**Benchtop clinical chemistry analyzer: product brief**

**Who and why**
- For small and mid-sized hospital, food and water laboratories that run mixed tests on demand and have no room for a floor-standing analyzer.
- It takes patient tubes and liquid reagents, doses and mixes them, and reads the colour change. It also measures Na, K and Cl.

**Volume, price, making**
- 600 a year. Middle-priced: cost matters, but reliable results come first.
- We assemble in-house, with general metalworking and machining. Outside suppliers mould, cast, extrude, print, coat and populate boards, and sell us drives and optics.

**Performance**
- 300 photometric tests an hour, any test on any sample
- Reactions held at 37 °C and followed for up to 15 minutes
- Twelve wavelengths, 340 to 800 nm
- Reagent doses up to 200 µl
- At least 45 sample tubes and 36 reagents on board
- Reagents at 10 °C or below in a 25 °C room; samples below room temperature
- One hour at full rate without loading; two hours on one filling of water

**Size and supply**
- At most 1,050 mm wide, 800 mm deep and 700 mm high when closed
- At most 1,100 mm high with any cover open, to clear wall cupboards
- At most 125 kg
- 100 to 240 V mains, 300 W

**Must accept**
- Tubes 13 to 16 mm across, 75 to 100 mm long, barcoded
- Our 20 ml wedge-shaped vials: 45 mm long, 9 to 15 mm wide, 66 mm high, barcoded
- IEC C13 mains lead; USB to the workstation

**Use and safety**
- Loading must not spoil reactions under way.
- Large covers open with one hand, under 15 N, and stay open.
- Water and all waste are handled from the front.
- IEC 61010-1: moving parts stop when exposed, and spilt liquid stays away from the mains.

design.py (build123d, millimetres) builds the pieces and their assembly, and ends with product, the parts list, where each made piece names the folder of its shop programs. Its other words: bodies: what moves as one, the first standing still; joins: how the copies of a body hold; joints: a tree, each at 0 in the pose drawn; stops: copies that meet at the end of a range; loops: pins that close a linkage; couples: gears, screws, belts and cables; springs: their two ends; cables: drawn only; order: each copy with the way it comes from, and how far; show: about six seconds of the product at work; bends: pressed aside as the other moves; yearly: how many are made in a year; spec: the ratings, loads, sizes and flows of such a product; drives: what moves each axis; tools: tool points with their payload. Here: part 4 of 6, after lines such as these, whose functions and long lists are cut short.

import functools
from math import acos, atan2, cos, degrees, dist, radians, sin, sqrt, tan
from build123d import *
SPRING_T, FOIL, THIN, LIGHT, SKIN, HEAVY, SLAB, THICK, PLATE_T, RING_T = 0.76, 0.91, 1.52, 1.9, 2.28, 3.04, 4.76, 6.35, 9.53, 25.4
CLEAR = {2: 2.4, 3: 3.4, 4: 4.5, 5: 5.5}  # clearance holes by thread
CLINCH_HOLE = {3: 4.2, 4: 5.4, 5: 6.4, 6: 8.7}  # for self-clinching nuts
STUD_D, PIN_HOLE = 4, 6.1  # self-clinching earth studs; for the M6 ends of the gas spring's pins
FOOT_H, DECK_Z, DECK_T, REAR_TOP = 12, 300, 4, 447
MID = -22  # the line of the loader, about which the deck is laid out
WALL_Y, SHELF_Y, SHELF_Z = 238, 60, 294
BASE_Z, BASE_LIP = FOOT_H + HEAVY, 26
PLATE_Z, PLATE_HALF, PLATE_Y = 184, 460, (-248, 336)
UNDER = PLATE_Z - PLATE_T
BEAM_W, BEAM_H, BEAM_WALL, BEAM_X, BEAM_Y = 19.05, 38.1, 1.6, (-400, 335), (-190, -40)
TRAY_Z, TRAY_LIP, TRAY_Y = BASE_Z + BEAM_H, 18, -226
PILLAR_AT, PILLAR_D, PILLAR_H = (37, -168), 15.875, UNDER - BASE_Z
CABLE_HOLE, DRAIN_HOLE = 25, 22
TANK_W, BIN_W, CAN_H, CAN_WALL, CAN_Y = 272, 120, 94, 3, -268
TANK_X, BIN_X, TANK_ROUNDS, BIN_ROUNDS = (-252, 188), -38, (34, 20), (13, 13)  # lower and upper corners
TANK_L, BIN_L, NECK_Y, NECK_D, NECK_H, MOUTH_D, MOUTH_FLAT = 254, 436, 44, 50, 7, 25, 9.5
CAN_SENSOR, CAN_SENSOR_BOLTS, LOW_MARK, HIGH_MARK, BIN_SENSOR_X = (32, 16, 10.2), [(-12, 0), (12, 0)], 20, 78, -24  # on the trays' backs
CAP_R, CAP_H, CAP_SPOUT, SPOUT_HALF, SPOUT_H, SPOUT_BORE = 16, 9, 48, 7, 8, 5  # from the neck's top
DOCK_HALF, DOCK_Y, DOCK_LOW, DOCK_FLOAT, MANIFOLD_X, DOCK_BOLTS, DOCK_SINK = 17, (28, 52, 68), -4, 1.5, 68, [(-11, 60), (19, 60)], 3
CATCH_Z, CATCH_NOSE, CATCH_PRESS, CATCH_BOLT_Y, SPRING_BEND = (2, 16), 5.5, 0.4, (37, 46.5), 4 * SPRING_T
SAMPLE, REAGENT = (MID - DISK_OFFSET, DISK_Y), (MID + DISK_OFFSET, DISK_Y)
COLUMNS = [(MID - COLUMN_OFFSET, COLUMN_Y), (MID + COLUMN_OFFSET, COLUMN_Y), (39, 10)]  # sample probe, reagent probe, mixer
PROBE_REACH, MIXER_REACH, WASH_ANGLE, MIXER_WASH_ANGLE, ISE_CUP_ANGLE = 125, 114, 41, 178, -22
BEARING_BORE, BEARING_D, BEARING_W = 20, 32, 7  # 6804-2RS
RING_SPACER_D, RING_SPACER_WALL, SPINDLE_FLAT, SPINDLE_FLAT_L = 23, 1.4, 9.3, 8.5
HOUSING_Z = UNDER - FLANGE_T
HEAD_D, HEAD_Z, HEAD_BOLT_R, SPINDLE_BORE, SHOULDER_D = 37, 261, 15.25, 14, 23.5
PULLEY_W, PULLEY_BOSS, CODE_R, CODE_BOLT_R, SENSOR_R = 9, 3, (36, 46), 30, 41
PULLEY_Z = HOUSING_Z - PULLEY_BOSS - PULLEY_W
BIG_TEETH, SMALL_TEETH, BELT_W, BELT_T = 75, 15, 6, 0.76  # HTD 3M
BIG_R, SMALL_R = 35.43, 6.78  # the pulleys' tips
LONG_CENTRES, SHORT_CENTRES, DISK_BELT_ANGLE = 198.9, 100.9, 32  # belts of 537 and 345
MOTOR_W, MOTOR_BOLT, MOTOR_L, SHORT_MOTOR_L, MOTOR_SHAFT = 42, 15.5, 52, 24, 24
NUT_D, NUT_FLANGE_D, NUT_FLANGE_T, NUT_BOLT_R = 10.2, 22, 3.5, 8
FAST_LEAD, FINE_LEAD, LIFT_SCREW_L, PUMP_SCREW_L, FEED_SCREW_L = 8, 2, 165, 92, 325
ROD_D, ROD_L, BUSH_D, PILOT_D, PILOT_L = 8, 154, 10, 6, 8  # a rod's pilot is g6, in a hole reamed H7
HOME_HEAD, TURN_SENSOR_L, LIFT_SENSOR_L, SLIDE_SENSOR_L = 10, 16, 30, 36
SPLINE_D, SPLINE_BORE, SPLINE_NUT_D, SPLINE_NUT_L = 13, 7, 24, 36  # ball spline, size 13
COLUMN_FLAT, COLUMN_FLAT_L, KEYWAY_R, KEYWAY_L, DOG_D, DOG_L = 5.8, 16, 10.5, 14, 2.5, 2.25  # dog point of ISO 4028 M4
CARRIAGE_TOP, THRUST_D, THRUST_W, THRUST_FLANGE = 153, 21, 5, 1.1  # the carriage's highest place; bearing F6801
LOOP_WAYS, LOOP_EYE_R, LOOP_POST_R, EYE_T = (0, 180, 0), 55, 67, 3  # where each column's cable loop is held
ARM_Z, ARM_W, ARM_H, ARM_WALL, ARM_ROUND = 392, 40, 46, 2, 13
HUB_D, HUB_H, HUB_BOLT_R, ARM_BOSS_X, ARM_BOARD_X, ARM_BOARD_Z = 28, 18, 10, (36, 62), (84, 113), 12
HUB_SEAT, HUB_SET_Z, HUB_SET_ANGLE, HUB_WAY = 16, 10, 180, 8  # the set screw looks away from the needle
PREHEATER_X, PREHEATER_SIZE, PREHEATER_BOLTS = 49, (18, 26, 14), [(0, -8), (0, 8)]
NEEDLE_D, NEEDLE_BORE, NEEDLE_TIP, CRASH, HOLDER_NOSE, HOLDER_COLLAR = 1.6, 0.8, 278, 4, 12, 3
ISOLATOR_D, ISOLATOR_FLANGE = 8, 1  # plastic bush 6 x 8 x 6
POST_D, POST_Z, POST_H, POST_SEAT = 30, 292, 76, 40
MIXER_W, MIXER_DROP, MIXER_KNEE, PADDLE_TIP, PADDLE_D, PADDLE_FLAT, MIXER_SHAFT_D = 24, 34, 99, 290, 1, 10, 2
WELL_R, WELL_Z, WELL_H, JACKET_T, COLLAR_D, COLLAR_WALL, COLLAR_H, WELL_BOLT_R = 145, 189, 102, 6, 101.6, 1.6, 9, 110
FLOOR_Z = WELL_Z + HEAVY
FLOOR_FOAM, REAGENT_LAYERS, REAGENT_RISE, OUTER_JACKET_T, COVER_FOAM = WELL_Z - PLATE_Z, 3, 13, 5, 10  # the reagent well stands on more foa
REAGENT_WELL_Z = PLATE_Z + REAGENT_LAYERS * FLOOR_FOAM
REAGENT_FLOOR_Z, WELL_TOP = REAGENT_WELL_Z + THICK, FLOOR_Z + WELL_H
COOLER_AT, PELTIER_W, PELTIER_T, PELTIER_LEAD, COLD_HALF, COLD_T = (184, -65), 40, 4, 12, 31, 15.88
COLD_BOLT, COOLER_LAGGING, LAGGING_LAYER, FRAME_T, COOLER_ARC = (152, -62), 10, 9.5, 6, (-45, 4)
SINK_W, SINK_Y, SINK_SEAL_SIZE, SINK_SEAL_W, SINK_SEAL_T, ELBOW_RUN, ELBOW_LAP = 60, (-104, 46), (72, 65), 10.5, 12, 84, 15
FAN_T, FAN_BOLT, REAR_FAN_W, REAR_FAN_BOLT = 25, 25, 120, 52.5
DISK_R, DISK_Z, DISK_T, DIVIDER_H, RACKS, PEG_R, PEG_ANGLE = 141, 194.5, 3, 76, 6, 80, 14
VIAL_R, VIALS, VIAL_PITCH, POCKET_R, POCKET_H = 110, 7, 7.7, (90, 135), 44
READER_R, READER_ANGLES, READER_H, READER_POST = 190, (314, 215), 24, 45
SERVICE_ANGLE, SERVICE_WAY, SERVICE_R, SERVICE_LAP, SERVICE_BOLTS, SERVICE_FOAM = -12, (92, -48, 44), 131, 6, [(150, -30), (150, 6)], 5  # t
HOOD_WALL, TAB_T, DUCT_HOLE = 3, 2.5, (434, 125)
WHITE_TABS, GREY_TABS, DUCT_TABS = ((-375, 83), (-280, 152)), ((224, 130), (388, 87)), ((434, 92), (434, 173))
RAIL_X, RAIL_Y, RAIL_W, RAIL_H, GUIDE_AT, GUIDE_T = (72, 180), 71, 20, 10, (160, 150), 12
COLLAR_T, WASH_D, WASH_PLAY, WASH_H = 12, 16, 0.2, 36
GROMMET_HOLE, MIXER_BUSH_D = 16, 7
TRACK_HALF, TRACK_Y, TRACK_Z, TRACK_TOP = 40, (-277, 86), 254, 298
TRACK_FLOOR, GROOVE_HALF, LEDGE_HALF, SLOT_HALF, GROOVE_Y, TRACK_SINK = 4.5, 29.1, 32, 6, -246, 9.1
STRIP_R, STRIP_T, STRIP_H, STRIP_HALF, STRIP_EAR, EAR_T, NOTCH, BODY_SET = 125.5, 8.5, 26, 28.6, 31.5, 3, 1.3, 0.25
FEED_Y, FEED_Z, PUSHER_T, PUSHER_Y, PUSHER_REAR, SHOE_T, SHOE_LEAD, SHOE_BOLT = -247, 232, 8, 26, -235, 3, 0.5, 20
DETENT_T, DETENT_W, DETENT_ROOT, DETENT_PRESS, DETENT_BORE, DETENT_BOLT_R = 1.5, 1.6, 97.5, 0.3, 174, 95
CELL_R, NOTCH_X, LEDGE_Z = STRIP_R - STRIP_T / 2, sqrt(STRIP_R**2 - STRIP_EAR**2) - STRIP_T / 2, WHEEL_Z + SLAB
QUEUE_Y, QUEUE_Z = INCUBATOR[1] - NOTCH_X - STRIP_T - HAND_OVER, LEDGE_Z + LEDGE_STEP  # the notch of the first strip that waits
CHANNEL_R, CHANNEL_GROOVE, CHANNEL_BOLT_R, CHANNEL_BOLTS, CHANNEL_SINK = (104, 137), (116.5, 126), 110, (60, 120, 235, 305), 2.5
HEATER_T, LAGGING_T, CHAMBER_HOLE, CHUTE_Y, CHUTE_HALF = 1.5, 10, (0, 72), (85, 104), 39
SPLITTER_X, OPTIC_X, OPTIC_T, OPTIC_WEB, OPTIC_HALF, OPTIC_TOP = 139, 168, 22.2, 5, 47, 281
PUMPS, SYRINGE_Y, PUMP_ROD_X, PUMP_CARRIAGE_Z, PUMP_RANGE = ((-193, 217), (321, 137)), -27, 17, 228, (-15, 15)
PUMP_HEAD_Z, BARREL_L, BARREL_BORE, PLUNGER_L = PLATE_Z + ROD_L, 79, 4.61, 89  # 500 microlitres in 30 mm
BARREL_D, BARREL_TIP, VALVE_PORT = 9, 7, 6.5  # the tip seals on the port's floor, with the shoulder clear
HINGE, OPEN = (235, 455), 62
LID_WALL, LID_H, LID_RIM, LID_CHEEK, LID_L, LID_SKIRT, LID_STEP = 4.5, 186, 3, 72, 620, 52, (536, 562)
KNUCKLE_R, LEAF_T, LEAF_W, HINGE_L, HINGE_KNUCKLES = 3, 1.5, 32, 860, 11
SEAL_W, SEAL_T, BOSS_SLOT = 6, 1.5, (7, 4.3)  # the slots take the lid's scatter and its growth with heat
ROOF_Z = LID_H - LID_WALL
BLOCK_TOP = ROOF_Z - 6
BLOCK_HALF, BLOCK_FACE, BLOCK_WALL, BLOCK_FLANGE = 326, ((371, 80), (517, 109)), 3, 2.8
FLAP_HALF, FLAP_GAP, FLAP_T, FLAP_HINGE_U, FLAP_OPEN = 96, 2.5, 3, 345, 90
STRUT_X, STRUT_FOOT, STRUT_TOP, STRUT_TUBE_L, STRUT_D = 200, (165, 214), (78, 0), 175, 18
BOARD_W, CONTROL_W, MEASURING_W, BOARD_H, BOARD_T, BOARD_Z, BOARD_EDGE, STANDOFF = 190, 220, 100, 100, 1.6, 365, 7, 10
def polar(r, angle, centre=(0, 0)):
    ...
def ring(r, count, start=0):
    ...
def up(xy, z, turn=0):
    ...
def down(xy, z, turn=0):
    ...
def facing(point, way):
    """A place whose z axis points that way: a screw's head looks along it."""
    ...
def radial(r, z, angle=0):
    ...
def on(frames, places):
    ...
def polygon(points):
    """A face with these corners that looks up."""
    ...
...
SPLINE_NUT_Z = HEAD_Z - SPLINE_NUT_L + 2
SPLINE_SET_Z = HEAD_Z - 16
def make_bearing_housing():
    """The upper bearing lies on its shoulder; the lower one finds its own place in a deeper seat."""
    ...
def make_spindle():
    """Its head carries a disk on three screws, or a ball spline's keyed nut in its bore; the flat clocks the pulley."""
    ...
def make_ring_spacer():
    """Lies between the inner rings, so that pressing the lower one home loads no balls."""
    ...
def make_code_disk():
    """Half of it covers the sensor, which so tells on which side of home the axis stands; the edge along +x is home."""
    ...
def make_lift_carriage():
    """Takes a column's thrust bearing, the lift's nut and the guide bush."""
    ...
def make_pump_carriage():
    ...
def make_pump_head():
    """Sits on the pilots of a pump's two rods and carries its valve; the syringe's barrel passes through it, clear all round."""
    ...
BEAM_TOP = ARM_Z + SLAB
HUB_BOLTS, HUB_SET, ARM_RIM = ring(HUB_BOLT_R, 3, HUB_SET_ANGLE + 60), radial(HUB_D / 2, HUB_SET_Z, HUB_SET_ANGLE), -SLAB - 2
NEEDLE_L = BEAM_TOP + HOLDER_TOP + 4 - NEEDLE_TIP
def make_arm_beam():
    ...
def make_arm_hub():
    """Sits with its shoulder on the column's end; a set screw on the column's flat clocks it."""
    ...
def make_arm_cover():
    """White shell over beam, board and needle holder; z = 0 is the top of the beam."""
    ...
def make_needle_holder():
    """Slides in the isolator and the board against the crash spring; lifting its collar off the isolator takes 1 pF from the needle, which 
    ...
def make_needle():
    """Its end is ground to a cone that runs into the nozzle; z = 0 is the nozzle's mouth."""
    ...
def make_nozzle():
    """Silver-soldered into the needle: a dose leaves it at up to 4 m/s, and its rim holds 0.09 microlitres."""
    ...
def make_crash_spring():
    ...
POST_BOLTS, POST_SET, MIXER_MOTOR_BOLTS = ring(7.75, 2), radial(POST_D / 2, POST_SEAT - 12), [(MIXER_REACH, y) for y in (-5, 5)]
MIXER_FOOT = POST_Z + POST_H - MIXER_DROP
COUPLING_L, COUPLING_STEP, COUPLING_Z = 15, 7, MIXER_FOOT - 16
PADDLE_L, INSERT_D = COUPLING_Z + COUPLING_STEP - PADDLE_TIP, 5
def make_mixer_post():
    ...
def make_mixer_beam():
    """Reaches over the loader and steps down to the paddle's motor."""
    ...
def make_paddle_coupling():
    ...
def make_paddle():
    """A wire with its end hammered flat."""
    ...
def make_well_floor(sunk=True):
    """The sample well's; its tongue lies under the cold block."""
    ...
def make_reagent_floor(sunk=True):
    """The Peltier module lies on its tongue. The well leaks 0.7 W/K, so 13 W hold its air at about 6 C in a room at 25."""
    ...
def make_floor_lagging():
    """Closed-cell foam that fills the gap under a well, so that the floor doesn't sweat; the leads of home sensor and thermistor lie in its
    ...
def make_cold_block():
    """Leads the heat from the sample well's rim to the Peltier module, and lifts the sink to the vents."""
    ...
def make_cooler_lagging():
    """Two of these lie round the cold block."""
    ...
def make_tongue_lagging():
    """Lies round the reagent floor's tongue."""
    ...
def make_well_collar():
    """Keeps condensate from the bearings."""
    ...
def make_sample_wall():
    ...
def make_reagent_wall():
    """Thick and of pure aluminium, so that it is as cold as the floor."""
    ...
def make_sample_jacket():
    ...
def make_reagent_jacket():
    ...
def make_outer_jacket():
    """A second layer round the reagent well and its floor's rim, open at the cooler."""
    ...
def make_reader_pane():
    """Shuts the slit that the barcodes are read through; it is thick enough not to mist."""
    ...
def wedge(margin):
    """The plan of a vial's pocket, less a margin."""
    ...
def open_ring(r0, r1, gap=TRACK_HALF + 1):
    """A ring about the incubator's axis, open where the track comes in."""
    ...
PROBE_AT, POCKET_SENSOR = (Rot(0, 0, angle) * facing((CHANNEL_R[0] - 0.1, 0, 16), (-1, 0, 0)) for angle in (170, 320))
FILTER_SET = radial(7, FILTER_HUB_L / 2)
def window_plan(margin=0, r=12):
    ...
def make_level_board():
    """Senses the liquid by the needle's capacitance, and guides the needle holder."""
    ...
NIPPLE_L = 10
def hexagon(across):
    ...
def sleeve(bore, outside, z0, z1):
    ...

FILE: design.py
@functools.cache
def make_screw(standard, d, length):
    key = {2: 1.5, 3: 2, 4: 2.5, 5: 3}.get(d, 2)
    head = {
        "ISO7380": [(0.95 * d, 0), (0.95 * d, 0.08 * d), (0.75 * d, 0.35 * d), (0.45 * d, 0.55 * d), (0, 0.55 * d)],
        "ISO4762": [({2: 1.9, 3: 2.75, 4: 3.5, 5: 4.25}.get(d), 0), ({2: 1.9, 3: 2.75, 4: 3.5, 5: 4.25}.get(d), d), (0, d)],
        "TAPPING": [(0.94 * d, 0), (0.94 * d, 0.45 * d), (0.62 * d, 0.83 * d), (0, 0.83 * d)],
        "ISO10642": [(1.12 * d, 0), (0, 0)],
        "ISO4026": [(0, 0)],
    }[standard]
    with BuildPart() as screw:
        turned([(0, -length), (0.38 * d, -length), (d / 2, 0.12 * d - length), (d / 2, -0.62 * d * (standard == "ISO10642")), *head])
        along_z(hexagon(key * (0.75 if standard == "ISO4026" else 1)), head[-1][1] - 0.35 * d, head[-1][1], Mode.SUBTRACT)
    return screw.part


def make_nut(d):
    across, high = {3: (5.5, 2.4), 4: (7, 3.2), 5: (8, 4.7), 6: (10, 5.2)}[d]
    with BuildPart() as nut:
        along_z(hexagon(across), 0, high)
        through([(0, 0)], d, high)
    return nut.part


def make_lock_nut():
    with BuildPart() as nut:
        add(make_nut(5))
        add(sleeve(5, 7.5, 4.7, 6.2))
    return nut.part


def make_dog_screw():
    with BuildPart() as screw:
        turned([(0, -8), (DOG_D / 2, -8), (DOG_D / 2, DOG_L - 8), (2, DOG_L - 7.25), (2, 0), (0, 0)])
        along_z(hexagon(2), -2.5, 0, Mode.SUBTRACT)
    return screw.part


def make_clinch_nut(d):
    r, high = {3: (3.15, 1.5), 4: (3.95, 2), 5: (4.35, 2), 6: (5.5, 4)}[d]
    with BuildPart() as nut:
        turned([(d / 2, -0.9), (CLINCH_HOLE[d] / 2, -0.9), (CLINCH_HOLE[d] / 2, 0), (r, 0), (r, high), (d / 2, high)])
    return nut.part


def make_nipple(d, thread_l, barb_d, bore):
    """Hose nipple; its thread points to -z."""
    with BuildPart() as nipple:
        turned([(0, -thread_l), (d / 2, -thread_l), (d / 2, 0), (barb_d / 2, 0), (barb_d / 2, 7), (barb_d / 2 + 0.3, 7), (barb_d / 2 - 0.2, NIPPLE_L), (0, NIPPLE_L)])
        along_z(hexagon(d + 2), 0, 3)
        through([(0, 0)], bore, NIPPLE_L, NIPPLE_L + thread_l)
    return nipple.part


def make_spacer(d, length, stud):
    """Hexagon spacer with a stud below and a thread above."""
    with BuildPart() as spacer:
        along_z(hexagon({3: 5.5, 4: 8}[d]), 0, length)
        along_z(disc(d / 2), -stud, 0)
        through([(0, 0)], d, length, 2 * d)
    return spacer.part


def make_unit(size, holes=(), d=3, depth=6, r=2):
    """A boxed unit that stands on z = 0, with holes from below."""
    with BuildPart() as unit:
        along_z(pane(-size[0] / 2, size[0] / 2, -size[1] / 2, size[1] / 2, r), 0, size[2])
        if holes:
            drill([down(p, 0) for p in holes], d, depth)
    return unit.part


def make_stator(length, shaft):
    """NEMA 17 frame with its encoder cap and plug; the face is z = 0."""
    with BuildPart() as stator:
        with BuildSketch():
            Rectangle(MOTOR_W, MOTOR_W)
            chamfer(vertices(), 3.5)
        extrude(amount=-length)
        along_z(disc(11), 0, 2)
        along_z(pane(MOTOR_W / 2, MOTOR_W / 2 + 5, -8, 8), 2 - length, 11 - length)
        through([(0, 0)], shaft + 0.06, 2, 20)
        through(MOTOR_BOLTS, 3, 0, 5.5)
    return stator.part


def make_rotor(length):
    with BuildPart() as rotor:
        along_z(disc(2.5), -17.95, length)
        along_z(pane(2, 3, -3, 3), 6, length, Mode.SUBTRACT)
    return rotor.part


def make_lead_screw(length):
    """A stepper's rotor whose shaft is the Tr8 screw."""
    with BuildPart() as screw:
        turned([(0, -17.95), (4, -17.95), (4, length - 1), (3, length), (0, length)])
    return screw.part


def make_lead_nut():
    with BuildPart() as nut:
        turned([(4, -9.5), (NUT_D / 2, -9.5), (NUT_D / 2, 0), (NUT_FLANGE_D / 2, 0), (NUT_FLANGE_D / 2, NUT_FLANGE_T), (4, NUT_FLANGE_T)])
        through(ring(NUT_BOLT_R, 4), 3.5, NUT_FLANGE_T)
    return nut.part


def toothed(r, teeth):
    with BuildSketch() as wheel:
        Circle(r)
        with PolarLocations(r - 0.3, teeth):
            Circle(0.9, mode=Mode.SUBTRACT)
    return wheel.face()


def make_big_pulley():
    with BuildPart() as pulley:
        along_z(toothed(BIG_R, BIG_TEETH), 0, PULLEY_W)
        along_z(disc(SHOULDER_D / 2), PULLEY_W, PULLEY_W + PULLEY_BOSS)
        through([(0, 0)], BEARING_BORE + 0.02, PULLEY_W + PULLEY_BOSS)
        through(CODE_BOLTS, 3, PULLEY_W)
        drill([radial(BIG_R + 1, PULLEY_W / 2)], 4, BIG_R - 7)
    return pulley.part


def make_small_pulley():
    with BuildPart() as pulley:
        along_z(toothed(SMALL_R, SMALL_TEETH), 1, PULLEY_W - 1)
        for z in (0, PULLEY_W - 1):
            along_z(disc(9), z, z + 1)
        along_z(disc(7), PULLEY_W, PULLEY_W + 7)
        through([(0, 0)], 5.02, PULLEY_W + 7)
        drill([radial(7, PULLEY_W + 3.5)], 3, 6)
    return pulley.part


def make_belt(span):
    """The belt's back, on the tips of both pulleys."""
    lean = degrees(acos((BIG_R - SMALL_R) / span))
    with BuildPart() as belt:
        for out, mode in ((BELT_T, Mode.ADD), (0, Mode.SUBTRACT)):
            with BuildSketch():
                add([disc(BIG_R + out), disc(SMALL_R + out, (span, 0))])
                add(polygon([polar(BIG_R + out, -lean), polar(SMALL_R + out, -lean, (span, 0)), polar(SMALL_R + out, lean, (span, 0)), polar(BIG_R + out, lean)]))
            extrude(amount=BELT_W, mode=mode)
    return belt.part


def make_thrust_outer():
    with BuildPart() as outer:
        turned([(7.7, THRUST_FLANGE - THRUST_W), (THRUST_D / 2, THRUST_FLANGE - THRUST_W), (THRUST_D / 2, 0), (11.5, 0), (11.5, THRUST_FLANGE), (7.7, THRUST_FLANGE)])
        add(sleeve(15, 18.86, THRUST_FLANGE - THRUST_W / 2 - 1.23, THRUST_FLANGE - THRUST_W / 2 + 1.23), mode=Mode.SUBTRACT)
    return outer.part


def make_thrust_inner():
    """The inner ring with its row of balls."""
    with BuildPart() as inner:
        add([sleeve(12, 15, -THRUST_W, 0), sleeve(14, 18.8, -THRUST_W / 2 - 1.2, -THRUST_W / 2 + 1.2)])
    return inner.part


def make_circlip():
    with BuildPart() as clip:
        add(sleeve(11.5, 14.6, -1, 0))
        along_z(sector(10, -12, 12), -1, 0, Mode.SUBTRACT)
    return clip.part


def make_spline_shaft(length):
    """Hollow, with two ball tracks, a flat at its top, and a journal and a circlip's groove under its shoulder; the bore's edges are broken for the tube."""
    with BuildPart() as shaft:
        r, bore = SPLINE_D / 2 - 0.01, SPLINE_BORE / 2
        groove = [(5.995, -THRUST_W - 1.1), (5.75, -THRUST_W - 1.1), (5.75, -THRUST_W), (5.995, -THRUST_W)]
        turned([(bore, -7), (bore + 1, -8), (5.5, -8), (5.995, -7.5), *groove, (5.995, 0), (r, 0), (r, length - 0.5), (r - 0.5, length), (bore + 0.5, length), (bore, length - 0.5)])
        through(ring(SPLINE_D / 2, 2, 90), 2.4, length)
        along_z(pane(COLUMN_FLAT, SPLINE_D, -SPLINE_D, SPLINE_D), length - COLUMN_FLAT_L, length, Mode.SUBTRACT)
    return shaft.part


def make_spline_nut():
    middle = SPLINE_SET_Z - SPLINE_NUT_Z
    with BuildPart() as nut:
        add(sleeve(SPLINE_D + 0.04, SPLINE_NUT_D - 0.02, 0, SPLINE_NUT_L))
        for p in ring(SPLINE_D / 2, 2, 90):
            along_z(disc(1.17, p), 0, SPLINE_NUT_L)
        along_x(pane(-DOG_D / 2 - 0.01, DOG_D / 2 + 0.01, middle - KEYWAY_L / 2, middle + KEYWAY_L / 2, 1), KEYWAY_R, SPLINE_NUT_D, Mode.SUBTRACT)
    return nut.part


def make_guide_rod(pilots):
    """Stands square on the shoulder of a pilot, at its top or at both ends."""
    r, pilot, top = ROD_D / 2, PILOT_D / 2 - 0.005, ROD_L + PILOT_L
    foot = [(0, -PILOT_L), (pilot - 0.4, -PILOT_L), (pilot, 0.4 - PILOT_L), (pilot, 0), (r - 0.2, 0), (r, 0.6)] if pilots == 2 else [(0, 0), (r - 0.5, 0), (r, 0.5)]
    with BuildPart() as rod:
        turned([*foot, (r, ROD_L - 0.6), (r - 0.2, ROD_L), (pilot, ROD_L), (pilot, top - 0.4), (pilot - 0.4, top), (0, top)])
        drill([up((0, 0), top), down((0, 0), -PILOT_L)][:pilots], 4, 12)
    return rod.part


def make_barrel_sensor(length, d=8, head=None):
    """A threaded barrel under a flat head, whose lead leaves sideways."""
    with BuildPart() as sensor:
        along_z(disc(d / 2), -length, 0)
        along_z(hexagon(head or d + 3), 0, 4.5)
    return sensor.part


def make_syringe_barrel():
    with BuildPart() as barrel:
        turned([(BARREL_BORE / 2, -BARREL_L), (BARREL_D / 2, -BARREL_L), (BARREL_D / 2, 0), (3, 0), (3, BARREL_TIP), (0.5, BARREL_TIP), (0.5, -4.5), (BARREL_BORE / 2, -4.5)])
    return barrel.part


def make_syringe_plunger():
    with BuildPart() as plunger:
        turned([(0, 5), (1.5, 5), (1.5, 0), (4, 0), (4, 6), (BARREL_BORE / 2 - 0.02, 6), (BARREL_BORE / 2 - 0.02, PLUNGER_L), (0, PLUNGER_L)])
    return plunger.part


def make_valve():
    """Syringe below and probe at the rear are always joined; the solenoid lets in the water."""
    with BuildPart() as valve:
        along_z(pane(-12.5, 12.5, SYRINGE_Y - 10, SYRINGE_Y + 11, 2), 0, 14)
        along_z(disc(10, (0, SYRINGE_Y)), 14, 30)
        drill([down((0, SYRINGE_Y), 0)], 6, VALVE_PORT)
        drill([down(p, 0) for p in VALVE_BOLTS], 3, 6)
    return valve.part


def make_heat_sink():
    """A finned tunnel; the fan blows in at its rear end."""
    with BuildPart() as sink:
        along_y(pane(-SINK_W / 2, SINK_W / 2, 0, SINK_W), *SINK_Y)
        for k in range(-6, 7):
            along_y(pane(4 * k - 1.4, 4 * k + 1.4, 8, SINK_W - 8), *SINK_Y, Mode.SUBTRACT)
        drill(on([SINK_INLET], [up(p, 0) for p in FAN_BOLTS]), 3, 7)
        drill([*(down(p, 0) for p in SINK_BOLTS), *ELBOW_BOLTS], 3, 7)
    return sink.part


def make_fan(size, holes, d):
    with BuildPart() as fan:
        along_z(pane(-size / 2, size / 2, -size / 2, size / 2, 4), 0, FAN_T)
        through([(0, 0)], 0.95 * size, FAN_T)
        along_z(disc(0.22 * size), 0, FAN_T - 2)
        with PolarLocations(0.345 * size, 7):
            with Locations(Location((0, 0, FAN_T / 2), (50, 0, 0))):
                Box(0.28 * size, 0.2 * size, 1)
        through(holes, CLEAR[d], FAN_T)
    return fan.part


def make_chute_sensor():
    """Its lens looks sideways, across the mouth of its chute."""
    with BuildPart() as sensor:
        add(make_unit((28, 42, 16), CHUTE_SENSOR_BOLTS))
        along_x(disc(4.5, (-8, 10)), 14, 15)
    return sensor.part


def make_knob():
    with BuildPart() as knob:
        turned([(1.5, 0), (5, 0), (5, 6), (9, 9), (9, 12), (7, 14), (0, 14), (0, 7), (1.5, 7)])
    return knob.part


def make_panel_socket(w, h, depth):
    """A socket with a flange for two screws, put in from outside."""
    with BuildPart() as socket:
        along_z(pane(-w / 2 - 10, w / 2 + 10, -h / 2 - 2, h / 2 + 2, 3), 0, 2.5)
        along_z(pane(-w / 2, w / 2, -h / 2, h / 2), -depth, 0)
        along_z(pane(3 - w / 2, w / 2 - 3, 3 - h / 2, min(h / 2 - 3, 20 - h / 2), 1), -12, 2.5, Mode.SUBTRACT)
        through(ring(w / 2 + 5.5, 2), CLEAR[3], 2.5)
    return socket.part


def make_rocker_switch():
    with BuildPart() as switch:
        along_z(pane(-9.5, 9.5, -6.35, 6.35), -11, 0)
        along_z(pane(-3.9, 3.9, -2.4, 2.4), -17, -11)
        along_z(pane(-10.5, 10.5, -7.5, 7.5), 0, 2)
        along_y(polygon([(-8.3, 2), (8.3, 2), (8.3, 5), (-8.3, 3)]), -5, 5)
        along_y(polygon([(-9.5, -8), (9.5, -8), (10.1, -SKIN), (-10.1, -SKIN)]), -3, 3)  # catches
    return switch.part


def make_mixer_motor():
    with BuildPart() as motor:
        turned([(MIXER_SHAFT_D / 2 + 0.01, -1), (2, -1), (2, 0), (8, 0), (8, 25), (0, 25), (0, 15), (MIXER_SHAFT_D / 2 + 0.01, 15)])
        drill([down((0, y), 0) for _, y in MIXER_MOTOR_BOLTS], 2, 3.5)
    return motor.part


def make_pin(d, z0, z1):
    with BuildPart() as pin:
        along_z(disc(d / 2), z0, z1)
    return pin.part


def make_heater():
    with BuildPart() as foil:
        along_z(open_ring(CHANNEL_GROOVE[0] + 2, CHANNEL_R[1] - 1), 0, HEATER_T)
    return foil.part


def make_hinge_leaf(fixed):
    """One leaf of the continuous hinge; the fixed one hangs down and has the pin."""
    pitch, way = HINGE_L / HINGE_KNUCKLES, -1 if fixed else 1
    with BuildPart() as leaf:
        along_x(pane(KNUCKLE_R - LEAF_T, KNUCKLE_R, *sorted((way * 6.5, way * LEAF_W))), -HINGE_L / 2, HINGE_L / 2)
        for k in range(0 if fixed else 1, HINGE_KNUCKLES, 2):
            span = (k * pitch - HINGE_L / 2 + 0.1, (k + 1) * pitch - HINGE_L / 2 - 0.1)
            along_x(disc(KNUCKLE_R), *span)
            along_x(pane(KNUCKLE_R - LEAF_T, KNUCKLE_R, *sorted((0, way * 6.5))), *span)
        if fixed:
            along_x(disc(1.2), 1 - HINGE_L / 2, HINGE_L / 2 - 1)
            drill([Pos(0, -HINGE[0], -HINGE[1]) * p for p in LEAF_SCREWS], CLEAR[4], LEAF_T)
        else:
            along_x(disc(1.24), -HINGE_L / 2, HINGE_L / 2, Mode.SUBTRACT)
            drill([BACK.inverse() * p for p in RAIL_PLACES], CLEAR[5], LEAF_T)
    return leaf.part


def make_flap_hinge(fixed):
    """One half of a friction hinge."""
    floor = LID_H - FLAP_AXIS_Z
    with BuildPart() as leaf:
        if fixed:
            along_z(pane(-23, 23, 6, 22, 2), floor, floor + 4)
            for span in ((-23, -10.1), (10.1, 23)):
                along_x(disc(5), *span)
                along_x(pane(0, 9, floor, floor + 4), *span)
            along_x(disc(2), -12, 12)
            through(FLAP_FIXED_BOLTS, 3, floor + 4, 4)
        else:
            along_z(pane(-23, 23, -22, -7, 2), -2, 2)
            along_x(disc(5), -10, 10)
            along_x(pane(-9, 0, -2, 2), -10, 10)
            along_x(disc(2.01), -10, 10, Mode.SUBTRACT)
            through(FLAP_BOLTS, 3, 2, 4)
    return leaf.part


def make_strut_rod():
    piston = STRUT_L - STRUT_TUBE_L + 20
    with BuildPart() as rod:
        turned([(0, 6), (4, 6), (4, piston), (6.5, piston), (6.5, piston + 10), (0, piston + 10)])
        along_x(disc(8), -4.5, 4.5)
        along_x(disc(4.03), -5, 5, Mode.SUBTRACT)
    return rod.part


def make_strut_tube():
    mouth, end = STRUT_L - STRUT_TUBE_L, STRUT_L - 24
    with BuildPart() as tube:
        turned([(4.03, mouth), (STRUT_D / 2, mouth), (STRUT_D / 2, end), (4, end + 4), (4, STRUT_L - 6), (0, STRUT_L - 6), (0, end - 6), (6.53, end - 6), (6.53, mouth + 20), (4.03, mouth + 20)])
        along_x(disc(8, (0, STRUT_L)), -4.5, 4.5)
        along_x(disc(4.03, (0, STRUT_L)), -5, 5, Mode.SUBTRACT)
    return tube.part


def make_shoulder_screw():
    with BuildPart() as screw:
        turned([(0, -11), (3, -11), (3, 0), (4, 0), (4, 10), (6.5, 10), (6.5, 15.5), (0, 15.5)])
        along_z(hexagon(4), 12.5, 15.5, Mode.SUBTRACT)
    return screw.part


def make_grommet(hole, t):
    r = hole / 2
    with BuildPart() as grommet:
        turned([(r - 1.5, -1.5), (r + 1.5, -1.5), (r + 1.5, 0), (r, 0), (r, t), (r + 1.5, t), (r + 1.5, t + 1.5), (r - 1.5, t + 1.5)])
    return grommet.part


def make_cable_bush():
    r = MIXER_BUSH_D / 2 + 0.15
    with BuildPart() as bush:
        turned([(2.5, -4), (r, -4), (r, 0), (4.5, 0), (4.5, 1), (2.5, 1)])
    return bush.part


def make_board_rest():
    with BuildPart() as rest:
        along_z(pane(-9, 9, -9, 9, 2), SKIN, SKIN + 1.5)
        along_z(disc(3), SKIN, STANDOFF)
    return rest.part


def make_foot():
    with BuildPart() as foot:
        turned([(0, -FOOT_H), (16, -FOOT_H), (19, 0), (3, 0), (3, 8), (0, 8)])
    return foot.part


def spout_section(play=0):
    low = (CAP_H - SPOUT_H) / 2
    return pane(-SPOUT_HALF - play, SPOUT_HALF + play, low - play, low + SPOUT_H + play, 3 + play)


def plug_plan(margin):
    return grown(tank_mouth(), margin).moved(Pos(0, -NECK_Y))


def make_tank_cap(dip):
    """Cap with a flatted stem, a tube that dips so far, a vent, two notches for the catches, and a spout that goes 20 mm into the dock."""
    notch = DOCK_HALF - CATCH_NOSE + CATCH_PRESS
    with BuildPart() as cap:
        along_z(disc(CAP_R), 0, CAP_H)
        for side in (-1, 1):
            along_z(polygon([(side * notch, 0), (side * (notch + CAP_H), -CAP_H), (side * (notch + CAP_H), CAP_H)]), 0, CAP_H, Mode.SUBTRACT)
        along_z(plug_plan(-2), -8, 0)
        along_z(disc(SPOUT_BORE / 2 + 1.2), -dip, -8)
        along_y(spout_section(), 10, CAP_SPOUT)
        chamfer(cap.edges().group_by(Axis.Y)[-1], 1)
        along_z(disc(SPOUT_BORE / 2 + 0.2), -dip, CAP_H - 1.5, Mode.SUBTRACT)
        along_y(disc(SPOUT_BORE / 2, (0, CAP_H / 2)), 0, CAP_SPOUT, Mode.SUBTRACT)
        through([(7, 0)], 1.5, CAP_H, CAP_H + 8)
    return cap.part


def make_cap_seal():
    with BuildPart() as seal:
        along_z(plug_plan(0.3), -5, 0)
        add(drafted(plug_plan(0.3), -5, -8, 20))
        along_z(plug_plan(-2.1), -8, 0, Mode.SUBTRACT)
    return seal.part


def make_tank_dock():
    """Hangs under the main plate. Its socket floats in it, finds the spout and stops the tank, and shuts once that is 12 mm out."""
    (mouth, middle, back), top = DOCK_Y, UNDER - NECKS[0].position.Z
    with BuildPart() as dock:
        along_z(rounded([(-DOCK_HALF, mouth), (DOCK_HALF, mouth), (DOCK_HALF, middle), (MANIFOLD_X, middle), (MANIFOLD_X, back), (-DOCK_HALF, back)], 1), DOCK_LOW, top)
        along_y(spout_section(1.5 + DOCK_FLOAT), mouth, CAP_SPOUT, Mode.SUBTRACT)
        along_y(spout_section(1.5), mouth + 1, CAP_SPOUT)
        along_y(spout_section(0.1), mouth, CAP_SPOUT, Mode.SUBTRACT)
        loft([Plane.XZ.offset(-mouth - 1) * spout_section(1.3), Plane.XZ.offset(-mouth - 5) * spout_section(0.1)], mode=Mode.SUBTRACT)
        along_y(disc(SPOUT_BORE / 2, (0, CAP_H / 2)), mouth, back - 3, Mode.SUBTRACT)
        drill([down(p, DOCK_LOW) for p in DOCK_BOLTS], CLEAR[3], top - DOCK_LOW)
        drill([down(p, DOCK_LOW) for p in DOCK_BOLTS], 6.5, DOCK_SINK)
        drill(CATCH_TAPS, 3, 6)
    return dock.part


def make_window_seal():
    with BuildPart() as tape:
        along_z(window_plan(1 + SEAL_W, 13), 0, SEAL_T)
        along_z(window_plan(1, 13), 0, SEAL_T, Mode.SUBTRACT)
    return tape.part


def make_isolator():
    with BuildPart() as bush:
        turned([(3.02, ISOLATOR_FLANGE - 6), (ISOLATOR_D / 2 + 0.02, ISOLATOR_FLANGE - 6), (ISOLATOR_D / 2 + 0.02, 0), (6, 0), (6, ISOLATOR_FLANGE), (3.02, ISOLATOR_FLANGE)])
    return bush.part


def make_cable_eye():
    with BuildPart() as eye:
        along_z(pane(LOOP_EYE_R - LOOP_POST_R - 6.5, 6, -6.5, 6.5, 5), 0, EYE_T)
        through([(0, 0)], CLEAR[4], EYE_T)
        through([(LOOP_EYE_R - LOOP_POST_R, 0)], 8, EYE_T)
    return eye.part


def make_lid_switch():
    """Its spacer brings the head out from under the side's steel lip, to 5 mm below the magnet."""
    with BuildPart() as switch:
        along_z(pane(-16, 16, -6.5, 6.5, 2), 0, 11)
        along_z(pane(-16, 16, -6.5, 14, 2), 11, 24)
        drill([down((x, 0), 0) for x in (-11, 11)], 3, 7)
    return switch.part


def make_sample_tube():
    with BuildPart() as tube:
        turned([(0, 0), (4, 0), (7.9, 6), (7.9, 100), (7, 100), (7, 6.3), (3.5, 1), (0, 1)])
    return tube.part


def make_vial():
    with BuildPart() as vial:
        along_z(wedge(0.2), 0, 58)
        along_z(disc(5, (VIAL_R, 0)), 58, 66)
        along_z(grown(wedge(0.2), -0.8), 1, 57, Mode.SUBTRACT)
        through([(VIAL_R, 0)], 8.4, 66, 10)
    return vial.part


# ---------------------------------------------------------------- fasteners: standard, thread, length, places
# Screws that clamp metal on metal in the mechanism are set with medium thread locker; none is used at a plastic piece


def bolts(frames, points, z, turn=up):
    return on(frames, [turn(p, z) for p in points])


ORIGIN, SHELF_TOP = [Location()], SHELF_Z + LIGHT
FILTER_MOTOR, POST_SET_AT = OPTIC_FACE * Rot(0, 0, 180), MIXER * Pos(0, 0, POST_Z) * POST_SET
PREHEATER, TIE_MOUNT = PROBES[1] * up((PREHEATER_X, 0), BEAM_TOP), LID * TIE_SCREW * down((0, 0), -BLOCK_WALL)
SCREWS = {
    "Unit screw": ("ISO7380", 4, 8, SUPPLY_SCREWS + PUMP_SCREWS),
    "Drawer screw": ("ISO7380", 4, 10, DRAWER_SCREWS),
    "Pillar screw": ("ISO7380", 5, 10, [down(PILLAR_AT, FOOT_H)]),
    "Plate screw": ("ISO4762", 5, 16, PLATE_SCREWS),
    "Side screw": ("ISO7380", 4, 8, SIDE_SCREWS),
    "Panel screw": ("ISO7380", 3, 6, PANEL_SCREWS),
    "Toe screw": ("ISO7380", 4, 8, TOE_SCREWS),
    "Rear screw": ("ISO7380", 4, 8, REAR_SCREWS + ROOF_SCREWS),
    "Cartridge screw": ("ISO7380", 4, 16, CARTRIDGE_SCREWS),
    "Code screw": ("ISO7380", 3, 6, CODE_SCREWS),
    "Pulley set screw": ("ISO4026", 4, 20, on(SPINDLES, [radial(SPINDLE_FLAT + 20, PULLEY_Z + PULLEY_W / 2)])),
    "Pinion set screw": ("ISO4026", 3, 5, [*on(MOTOR_PULLEYS, [radial(7, PULLEY_W + 3.5)]), FILTER_WHEEL * FILTER_SET]),
    "Hub set screw": ("ISO4026", 4, 8, on(PROBES, [radial(COLUMN_FLAT + 8, BEAM_TOP + HUB_SET_Z, HUB_SET_ANGLE)])),
    "Post set screw": ("ISO4026", 4, 8, [POST_SET_AT * Pos(0, 0, COLUMN_FLAT + 8 - POST_D / 2)]),
    "Dock screw": ("ISO7380", 3, 25, DOCK_SCREWS),
    "Catch screw": ("ISO7380", 3, 6, on(on(NECKS, CATCH_SIDES), CATCH_BOLTS)),
    "Shield screw": ("ISO7380", 4, 8, SHIELD_SCREWS),
    "Can sensor screw": ("ISO7380", 3, 12, bolts(CAN_SENSORS.values(), CAN_SENSOR_BOLTS, CAN_SENSOR[2])),
    "Cable eye screw": ("ISO7380", 4, 8, on(LOOP_POSTS, [Pos(0, 0, POST_L + EYE_T)])),
    "Motor screw": ("ISO4762", 3, 14, MOTOR_SCREWS),
    "Nut screw": ("ISO7380", 3, 10, NUT_SCREWS),
    "Rod screw": ("ISO7380", 4, 12, ROD_SCREWS + PUMP_HEAD_SCREWS),
    "Plunger screw": ("ISO7380", 3, 14, bolts(PUMP_CARRIAGES, [(0, SYRINGE_Y)], 0, down)),
    "Valve screw": ("ISO7380", 3, 14, bolts(PUMP_FRAMES, VALVE_BOLTS, PUMP_HEAD_Z, down)),
    "Well screw": ("ISO10642", 3, 16, bolts(WELLS[:1], WELL_BOLTS, FLOOR_Z)),
    "Long well screw": ("ISO10642", 3, 30, bolts(WELLS[1:], WELL_BOLTS, REAGENT_FLOOR_Z)),
    "Cold block screw": ("ISO7380", 3, 8, bolts(WELLS[:1], [COLD_BOLT], WELL_Z, down)),
    "Sink screw": ("ISO7380", 3, 30, on(SINK_SEATS[:2], [Pos(0, 0, 1)])),
    "Short sink screw": ("ISO7380", 3, 16, on(SINK_SEATS[2:], [Pos(0, 0, 1)])),
    "Elbow screw": ("ISO7380", 3, 6, on(on(SINKS[:1], ELBOW_BOLTS), [Pos(0, 0, FOIL)])),
    "Fan screw": ("ISO7380", 3, 30, bolts(COOLER_FANS, FAN_BOLTS, FAN_T)),
    "Rear fan screw": ("ISO7380", 4, 35, bolts([REAR_FAN], REAR_FAN_BOLTS, FAN_T + SKIN)),
    "Disk screw": ("ISO7380", 3, 8, bolts(DISKS[:1], HEAD_BOLTS, HEAD_Z + DISK_T)),
    "Riser screw": ("ISO7380", 3, 20, bolts(DISKS[1:], HEAD_BOLTS, HEAD_Z + DISK_T)),
    "Wheel screw": ("ISO7380", 3, 30, bolts([WHEEL], HEAD_BOLTS, LEDGE_Z)),
    "Detent screw": ("ISO7380", 3, 6, bolts([WHEEL], DETENT_BOLTS, LEDGE_Z + DETENT_T)),
    "Shoe screw": ("ISO7380", 3, 8, bolts([SHOE], SHOE_BOLTS, SHOE_T)),
    "Flag screw": ("ISO7380", 3, 8, bolts([FLAG], FLAG_BOLTS, 0, down)),
    "Pawl screw": ("ISO7380", 3, 10, bolts([up((MID, 0), 0)], PAWL_TAPS, QUEUE_Z + EAR_T)),
    "Service screw": ("ISO7380", 3, 6, bolts(ORIGIN, SERVICE_SCREWS, SHELF_TOP + LIGHT)),
    "Reader screw": ("ISO7380", 4, 30, bolts(READERS, READER_BOLTS, READER_H)),
    "Channel screw": ("ISO7380", 4, 30, bolts(ORIGIN, CHANNEL_POSTS, TRACK_Z + RING_T - CHANNEL_SINK)),
    "Chamber screw": ("ISO7380", 3, 6, bolts([CHANNEL_AT], CHAMBER_BOLTS, CHAMBER_Z + THIN)),
    "Track screw": ("ISO10642", 4, 10, bolts(ORIGIN, TRACK_BOLTS, TRACK_Z + TRACK_FLOOR)),
    "Feed motor screw": ("ISO7380", 3, 8, bolts([FEED_MOTOR], MOTOR_BOLTS, HEAVY)),
    "Bracket screw": ("ISO7380", 4, 10, [*bolts(ORIGIN, FEED_BRACKET_BOLTS, PLATE_Z + HEAVY), *bolts(ORIGIN, CHUTE_BOLTS, PLATE_Z + THIN)]),
    "Strut screw": ("ISO4762", 5, 20, bolts(ORIGIN, STRUT_BOLTS, UNDER, down)),

    "Optic screw": ("ISO7380", 3, 10, [*bolts([OPTIC_FACE], MOTOR_BOLTS + SPLITTER_BOLTS, OPTIC_WEB), *bolts([OPTIC_FACE], OPTIC_COVER_BOLTS, OPTIC_T + HEAVY)]),
    "Lamp screw": ("ISO4762", 3, 40, bolts([OPTIC_FACE], LAMP_BOLTS, OPTIC_T + HEAVY + 37)),
    "Optic foot screw": ("ISO7380", 4, 16, OPTIC_FEET),
    "Deck screw": ("ISO7380", 4, 10, bolts(ORIGIN, LEFT_DECK_BOLTS + RIGHT_DECK_BOLTS, DECK_Z)),
    "Shelf screw": ("ISO7380", 4, 8, bolts(ORIGIN, SHELF_BOLTS, SHELF_TOP)),
    "White hood screw": ("ISO7380", 4, 12, bolts(ORIGIN, WHITE_TABS, DECK_Z + TAB_T)),
    "Grey hood screw": ("ISO7380", 3, 6, bolts(ORIGIN, GREY_TABS + DUCT_TABS, SHELF_TOP + TAB_T)),
    "Rail screw": ("ISO7380", 3, 12, bolts(ORIGIN, RAIL_BOLTS, SHELF_TOP + RAIL_H - 3)),
    "Deck fitting screw": ("ISO7380", 3, 10, [*bolts(ORIGIN, COLLAR_BOLTS, DECK_Z - DECK_T, down), *bolts(CLOT_SENSORS[:1], CLOT_BOLTS, -DECK_T, down), *bolts([up(ISE_AT, DECK_Z)], ISE_BOLTS, -DECK_T, down)]),
    "Shelf fitting screw": ("ISO7380", 3, 8, [*bolts(ORIGIN, GUIDE_BOLTS, SHELF_Z, down), *bolts(CLOT_SENSORS[1:], CLOT_BOLTS, -LIGHT, down)]),
    "Hub screw": ("ISO7380", 3, 10, bolts(PROBES, HUB_BOLTS, ARM_Z, down)),
    "Preheater screw": ("ISO7380", 3, 10, bolts([PREHEATER], PREHEATER_BOLTS, -SLAB, down)),
    "Level board screw": ("ISO7380", 3, 6, bolts(PROBES, [(x, 0) for x in ARM_BOARD_X], BEAM_TOP + ARM_BOARD_Z + BOARD_T)),
    "Arm cover screw": ("TAPPING", 2.9, 13, bolts(PROBES, [(x, 0) for x in ARM_BOSS_X], ARM_Z, down)),
    "Mixer beam screw": ("ISO7380", 3, 10, bolts([MIXER], POST_BOLTS, POST_Z + POST_H + HEAVY)),
    "Mixer motor screw": ("ISO4762", 2, 6, bolts([MIXER], MIXER_MOTOR_BOLTS, MIXER_FOOT, down)),
    "Board screw": ("ISO7380", 3, 6, on(BOARD_SEATS, [Pos(0, 0, BOARD_T)])),
    "Wall screw": ("ISO7380", 3, 6, [WALL_SCREW]),
    "Socket screw": ("ISO7380", 3, 8, SOCKET_SCREWS),
    "Lid switch screw": ("ISO7380", 3, 8, LID_SWITCH_SCREWS),
    "Leaf screw": ("ISO7380", 4, 6, LEAF_SCREWS),
    "Lid rail screw": ("ISO7380", 5, 20, on([LID], RAIL_PLACES)),
    "Window screw": ("TAPPING", 3.5, 9.5, bolts([LID], WINDOW_BOLTS, PANE_Z - THIN, down)),
    "Chute block screw": ("TAPPING", 3.5, 9.5, bolts([LID], BLOCK_BOLTS, BLOCK_TOP - BLOCK_FLANGE, down)),
    "Chute sensor screw": ("ISO7380", 3, 8, bolts(on([LID], CHUTE_SENSORS), CHUTE_SENSOR_BOLTS, -BLOCK_WALL, down)),
    "Flap hinge screw": ("ISO7380", 3, 8, bolts(on([LID], FLAPS), FLAP_FIXED_BOLTS, ROOF_Z - FLAP_AXIS_Z, down)),
    "Flap screw": ("ISO7380", 3, 6, bolts(on([LID], FLAPS), FLAP_BOLTS, -2 - FLAP_T, down)),
    "Flap switch screw": ("ISO7380", 3, 10, on([LID], FLAP_SWITCH_SCREWS)),
    "Knob screw": ("ISO7380", 3, 8, bolts(on([LID], FLAPS), [KNOB_AT], FLAP_UNDER, down)),
    "Tie screw": ("ISO7380", 3, 8, [LID * TIE_SCREW]),
}
SAMPLE_RACKS, REAGENT_RACKS = on(DISKS[:1], RACK_PLACES), on(DISKS[1:], RACK_PLACES)
PROBE_TIPS = on(PROBES, [Pos(PROBE_REACH, 0, 0)])
COLUMN_FEET = [arm * Pos(0, 0, CARRIAGE_TOP - top + THRUST_FLANGE) for arm, (_, top) in zip(ARMS, LIFT_RANGES)]
PROBE_SHAFT_L, MIXER_SHAFT_L = BEAM_TOP + HUB_SEAT - COLUMN_FEET[0].position.Z, POST_Z + POST_SEAT - COLUMN_FEET[2].position.Z
PADDLE = MIXER * Pos(MIXER_REACH, 0, 0)
SPLINE_SETS = on(ARMS, [radial(KEYWAY_R + 8, SPLINE_SET_Z)])
THERMISTOR = CHANNEL_AT * PROBE_AT
STRIP_SENSORS = [up((MID, 0), TRACK_Z) * TRACK_SENSOR, CHANNEL_AT * POCKET_SENSOR]
STRUT_PINS = [facing((STRUT_LUG_X, p.Y, p.Z), (1, 0, 0)) for p in (STRUT_PIVOT, STRUT_EYE)]


def placed(part, places, z=0):
    return [place * Pos(0, 0, z) * part for place in places]


def clinch_nuts(size):
    return placed(make_clinch_nut(size), [place for _, d, places in CLINCHED if d == size for place in places])


def on_studs(part, lift):
    return [place * Pos(0, 0, gauge + lift) * part for _, place, gauge in EARTHS.values()]


def screws(name):
    *size, places = SCREWS[name]
    return placed(make_screw(*size), places)


if __name__ == "__main__":
    assembly = Compound(
        children=[
            Location() * make_base(),  # Base-1
            *placed(make_column_pan(), LOOP_FRAMES[:2]),  # Column pan
            *placed(make_foot(), bolts(ORIGIN, FEET, FOOT_H)),  # Foot
            *placed(make_bulkhead(), BULKHEADS[:2]),  # Bulkhead
            BULKHEADS[2] * make_rear_bulkhead(),  # Rear bulkhead-1
            Location() * make_supply_drawer(),  # Supply drawer-1
            Location() * make_pump_drawer(),  # Pump drawer-1
            *placed(make_cross_beam(), [up((0, y), BASE_Z) for y in BEAM_Y]),  # Cross beam
            *placed(make_tank_tray(), [up((x, 0), TRAY_Z) for x in TANK_X]),  # Tank tray
            up((BIN_X, 0), TRAY_Z) * make_bin_tray(),  # Bin tray-1
            up(PILLAR_AT, BASE_Z) * make_pillar(),  # Pillar-1
            *placed(make_pin(STUD_D, 0, 12), [place for _, place, _ in EARTHS.values()]),  # Earth stud
            *on_studs(sleeve(4.3, 8, 0, 0.5), 0),  # Earth washer
            *on_studs(make_nut(4), 0.5),  # Earth nut
            *clinch_nuts(3),  # M3 clinch nut
            *clinch_nuts(4),  # M4 clinch nut
            *clinch_nuts(5),  # M5 clinch nut
            *clinch_nuts(6),  # M6 clinch nut
            SUPPLY * make_unit((215, 115, 50), SUPPLY_BOLTS, 4),  # Power supply-1
            Location() * make_supply_shield(),  # Supply shield-1
            *placed(make_unit((40, 70, 55), WATER_PUMP_BOLTS, 4, r=8), WATER_PUMPS),  # Water pump
            up((0, 0), UNDER) * make_main_plate(),  # Main plate-1
            *placed(make_grommet(CABLE_HOLE, PLATE_T), bolts(ORIGIN, CABLE_HOLES, UNDER)),  # Plate grommet
            Location() * make_left_side(),  # Left side-1
            Location() * make_right_side(),  # Right side-1
            Location() * make_front_band(),  # Front band-1
            Location() * make_front_panel(),  # Front panel-1
            STANDBY * make_rocker_switch(),  # Standby switch-1
            Location() * make_rear_wall(),  # Rear wall-1
            Location() * make_rear_cover(),  # Rear cover-1
            up((0, 0), SHELF_Z) * make_shelf(),  # Shelf-1
            SERVICE * Pos(0, 0, SHELF_TOP) * make_service_hatch(),  # Service hatch-1
            SERVICE * Pos(0, 0, SHELF_TOP - SERVICE_FOAM) * make_service_lagging(),  # Service lagging-1
            Location() * make_left_deck(),  # Left deck-1
            Location() * make_right_deck(),  # Right deck-1
            up(SAMPLE, DECK_Z) * make_sample_cover(),  # Sample cover-1
            up(REAGENT, DECK_Z) * make_reagent_cover(),  # Reagent cover-1
            up(REAGENT, DECK_Z - COVER_FOAM) * make_reagent_lagging(),  # Reagent lagging-1
            up(REAGENT, DECK_Z) * make_reagent_hatch(),  # Reagent hatch-1
            up(REAGENT, DECK_Z - COVER_FOAM) * make_hatch_lagging(),  # Hatch lagging-1
            up((0, 0), DECK_Z) * make_white_hood(),  # White hood-1
            up((0, 0), SHELF_TOP) * make_grey_hood(),  # Grey hood-1
            up((0, 0), SHELF_TOP) * make_cable_duct(),  # Cable duct-1
            up((0, 0), SHELF_TOP) * make_drip_rail(),  # Drip rail-1
            up(GUIDE_AT, SHELF_TOP) * make_tube_guide(),  # Tube guide-1
            up(COLUMNS[0], DECK_Z) * make_splash_collar(),  # Splash collar-1
            *placed(make_wash_well(), WASH_WELLS),  # Wash well
            *placed(make_nipple(3, 5, 2.2, 0.4), on(WASH_WELLS, [JET])),  # Wash jet
            *placed(make_nipple(5, 3, 3.5, 2.5), WELL_DRAINS),  # Drain nipple
            *placed(sleeve(WASH_D - WASH_PLAY, 24, -0.4, 0), bolts(ORIGIN, WASH_STATIONS, DECK_Z - DECK_T)),  # Wash well retainer
            *placed(make_grommet(GROMMET_HOLE, LIGHT), bolts(ORIGIN, SHELF_HOLES, SHELF_Z)),  # Grommet
            *placed(make_unit((32, 14, 56), CLOT_BOLTS, depth=7), CLOT_SENSORS),  # Clot sensor
            up(ISE_AT, DECK_Z) * make_unit((110, 55, 90), ISE_BOLTS, depth=7),  # Electrode unit-1
            *placed(make_spacer(4, DECK_Z - DECK_T - PLATE_Z, 8), bolts(ORIGIN, DECK_POSTS, PLATE_Z)),  # Deck spacer
            *placed(make_spacer(4, SHELF_Z - PLATE_Z, 8), bolts(ORIGIN, SHELF_BOLTS, PLATE_Z)),  # Shelf spacer
            *placed(make_spacer(4, POST_L, 8), bolts(ORIGIN, TRACK_BOLTS, PLATE_Z) + LOOP_POSTS),  # Short spacer
            *placed(make_spacer(4, READER_POST, 8), bolts(ORIGIN, READER_POSTS, PLATE_Z)),  # Reader spacer
            *placed(make_cable_eye(), LOOP_POSTS, POST_L),  # Cable eye
            *placed(make_spacer(4, POST_L, 8), bolts(ORIGIN, CHANNEL_POSTS, PLATE_Z)),  # Insulating spacer
            *placed(make_tank(), TANKS),  # Tank
            NECKS[0] * make_tank_cap(12),  # Waste cap-1
            NECKS[1] * make_tank_cap(CAN_H + NECK_H - 8),  # Water cap-1
            *placed(make_tank_dock(), NECKS),  # Tank dock
            *placed(make_cap_seal(), NECKS),  # Cap seal
            *placed(make_tank_catch(), on(NECKS, CATCH_SIDES)),  # Tank catch
            up((BIN_X, CAN_Y), CAN_Z) * make_bin(),  # Bin-1
            *placed(make_unit(CAN_SENSOR, CAN_SENSOR_BOLTS, CLEAR[3], CAN_SENSOR[2]), list(CAN_SENSORS.values())[:2]),  # Level sensor
            *placed(make_unit(CAN_SENSOR, CAN_SENSOR_BOLTS, CLEAR[3], CAN_SENSOR[2]), list(CAN_SENSORS.values())[2:]),  # Presence sensor
            *placed(make_bearing_housing(), HOUSINGS, HOUSING_Z),  # Bearing housing
            *placed(sleeve(24.3, BEARING_D, 0, BEARING_W), BEARINGS),  # Bearing outer
            *placed(sleeve(BEARING_BORE, 23.8, 0, BEARING_W), BEARINGS),  # Bearing inner
            *placed(make_spindle(), SPINDLES, PULLEY_Z),  # Spindle
            *placed(make_ring_spacer(), SPINDLES, HOUSING_Z + BEARING_W),  # Ring spacer
            *placed(make_big_pulley(), SPINDLES, PULLEY_Z),  # Big pulley
            *placed(make_code_disk(), SPINDLES, PULLEY_Z + PULLEY_W),  # Code disk
            *placed(make_stator(MOTOR_L, 5), BELT_MOTORS),  # Belt motor
            *placed(make_rotor(MOTOR_SHAFT), BELT_MOTORS),  # Belt motor rotor
            *placed(make_small_pulley(), MOTOR_PULLEYS),  # Small pulley
            *placed(make_belt(LONG_CENTRES), HOUSINGS[:2], PULLEY_Z + 1.5),  # Long belt
            *placed(make_belt(SHORT_CENTRES), HOUSINGS[2:], PULLEY_Z + 1.5),  # Short belt
            *placed(make_barrel_sensor(TURN_SENSOR_L, head=HOME_HEAD), TURN_SENSORS),  # Home sensor
            *placed(make_barrel_sensor(LIFT_SENSOR_L, head=HOME_HEAD), LIFT_SENSORS),  # Lift sensor
            *placed(make_barrel_sensor(SLIDE_SENSOR_L, head=HOME_HEAD), SLIDE_SENSORS),  # Slide sensor
            *placed(make_stator(MOTOR_L, 8), LIFT_MOTORS),  # Lift motor
            *placed(make_lead_screw(LIFT_SCREW_L), LIFT_MOTORS),  # Lift screw
            *placed(make_lead_nut(), NUTS[:3] + NUTS[5:]),  # Fast nut
            *placed(make_lead_nut(), NUTS[3:5]),  # Fine nut
            *placed(make_guide_rod(1), LIFT_RODS),  # Guide rod
            *placed(make_guide_rod(2), SYRINGE_RODS),  # Pump rod
            *placed(sleeve(ROD_D + 0.05, BUSH_D + 0.03, 0, 15), BUSHES, PLATE_T - 15),  # Guide bush
            *placed(make_lift_carriage(), CARRIAGES),  # Lift carriage
            *placed(make_thrust_outer(), CARRIAGES, PLATE_T),  # Thrust outer
            *placed(make_thrust_inner(), COLUMN_FEET),  # Thrust inner
            *placed(make_circlip(), COLUMN_FEET, -THRUST_W),  # Column circlip
            *placed(make_spline_shaft(PROBE_SHAFT_L), on(COLUMN_FEET[:2], [Rot(0, 0, HUB_SET_ANGLE)])),  # Probe column
            *placed(make_spline_nut(), PROBES, SPLINE_NUT_Z),  # Probe spline nut
            COLUMN_FEET[2] * make_spline_shaft(MIXER_SHAFT_L),  # Mixer column-1
            MIXER * Pos(0, 0, SPLINE_NUT_Z) * make_spline_nut(),  # Mixer spline nut-1
            *placed(make_dog_screw(), SPLINE_SETS),  # Spline set screw
            *placed(make_arm_beam(), PROBES, ARM_Z),  # Arm beam
            *placed(make_arm_hub(), PROBES, BEAM_TOP),  # Arm hub
            *placed(make_arm_cover(), PROBES, BEAM_TOP),  # Arm cover
            PREHEATER * make_unit(PREHEATER_SIZE, PREHEATER_BOLTS, depth=7),  # Preheater-1
            *placed(make_spacer(3, ARM_BOARD_Z, 4.5), bolts(PROBES, [(x, 0) for x in ARM_BOARD_X], BEAM_TOP)),  # Level board spacer
            *placed(make_level_board(), PROBES, BEAM_TOP + ARM_BOARD_Z),  # Level board
            *placed(make_isolator(), PROBE_TIPS, BEAM_TOP),  # Isolator
            *placed(make_needle_holder(), PROBE_TIPS, BEAM_TOP),  # Needle holder
            *placed(make_needle(), PROBE_TIPS, NEEDLE_TIP),  # Needle
            *placed(make_nozzle(), PROBE_TIPS, NEEDLE_TIP),  # Nozzle
            PROBE_TIPS[1] * Pos(0, 0, NEEDLE_TIP + NEEDLE_L) * sleeve(NEEDLE_D - 0.1, 2 * NEEDLE_D, -4, 4),  # Needle union-1
            *placed(make_crash_spring(), PROBE_TIPS, BEAM_TOP + HOLDER_COLLAR),  # Crash spring
            MIXER * Pos(0, 0, POST_Z) * make_mixer_post(),  # Mixer post-1
            POST_SET_AT * Pos(0, 0, -0.3) * sleeve(4, INSERT_D, -8, 0),  # Post insert-1
            MIXER * Pos(0, 0, POST_Z + POST_H) * make_mixer_beam(),  # Mixer beam-1
            MIXER * Pos(0, 0, POST_Z + POST_H + HEAVY) * make_cable_bush(),  # Cable bush-1
            PADDLE * Pos(0, 0, MIXER_FOOT + HEAVY) * make_mixer_motor(),  # Mixer motor-1
            PADDLE * Pos(0, 0, MIXER_FOOT + HEAVY) * make_pin(MIXER_SHAFT_D - 0.02, -11.5, 14.95),  # Mixer motor shaft-1
            PADDLE * Pos(0, 0, COUPLING_Z) * make_paddle_coupling(),  # Paddle coupling-1
            PADDLE * Pos(0, 0, PADDLE_TIP) * make_paddle(),  # Paddle-1
            *placed(make_stator(MOTOR_L, 8), PUMP_MOTORS),  # Syringe motor
            *placed(make_lead_screw(PUMP_SCREW_L), PUMP_MOTORS),  # Syringe screw
            *placed(make_pump_carriage(), PUMP_CARRIAGES),  # Pump carriage
            *placed(make_pump_head(), PUMP_FRAMES, PUMP_HEAD_Z),  # Pump head
            *placed(make_valve(), PUMP_FRAMES, PUMP_HEAD_Z + PLATE_T),  # Valve
            *placed(make_syringe_barrel(), bolts(PUMP_FRAMES, [(0, SYRINGE_Y)], PUMP_HEAD_Z + PLATE_T + VALVE_PORT - BARREL_TIP)),  # Syringe barrel
            *placed(make_syringe_plunger(), bolts(PUMP_CARRIAGES, [(0, SYRINGE_Y)], PLATE_T)),  # Syringe plunger
            *placed(sleeve(3.2, 8, 0, FLOOR_FOAM), bolts(WELLS[:1], WELL_BOLTS, PLATE_Z)),  # Well spacer
            *placed(sleeve(3.2, 8, 0, REAGENT_WELL_Z - PLATE_Z), bolts(WELLS[1:], WELL_BOLTS, PLATE_Z)),  # Long well spacer
            WELLS[0] * Pos(0, 0, WELL_Z) * make_well_floor(),  # Well floor-1
            WELLS[1] * Pos(0, 0, REAGENT_WELL_Z) * make_reagent_floor(),  # Reagent floor-1
            *placed(make_floor_lagging(), [WELLS[0], *(WELLS[1] * Pos(0, 0, k * FLOOR_FOAM) for k in reversed(range(REAGENT_LAYERS)))], PLATE_Z),  # Floor lagging
            *placed(make_well_collar(), [up(SAMPLE, FLOOR_Z), up(REAGENT, REAGENT_FLOOR_Z)]),  # Well collar
            up(SAMPLE, FLOOR_Z) * make_sample_wall(),  # Sample wall-1
            up(REAGENT, REAGENT_FLOOR_Z) * make_reagent_wall(),  # Reagent wall-1
            up(SAMPLE, FLOOR_Z) * make_sample_jacket(),  # Sample jacket-1
            up(REAGENT, REAGENT_FLOOR_Z) * make_reagent_jacket(),  # Reagent jacket-1
            up(REAGENT, REAGENT_WELL_Z) * make_outer_jacket(),  # Outer jacket-1
            up(REAGENT, REAGENT_FLOOR_Z) * make_reader_pane(),  # Reader pane-1

            WELLS[0] * Pos(0, 0, FLOOR_Z) * make_cold_block(),  # Cold block-1
            *placed(make_cooler_lagging(), [WELLS[0] * Pos(0, 0, COOLER_SEATS[0] - k * LAGGING_LAYER) for k in (2, 1)]),  # Cooler lagging
            WELLS[1] * Pos(0, 0, REAGENT_FLOOR_Z - FRAME_T) * make_tongue_lagging(),  # Tongue lagging-1
            *placed(make_unit((PELTIER_W, PELTIER_W, PELTIER_T), r=0), COOLERS),  # Peltier module
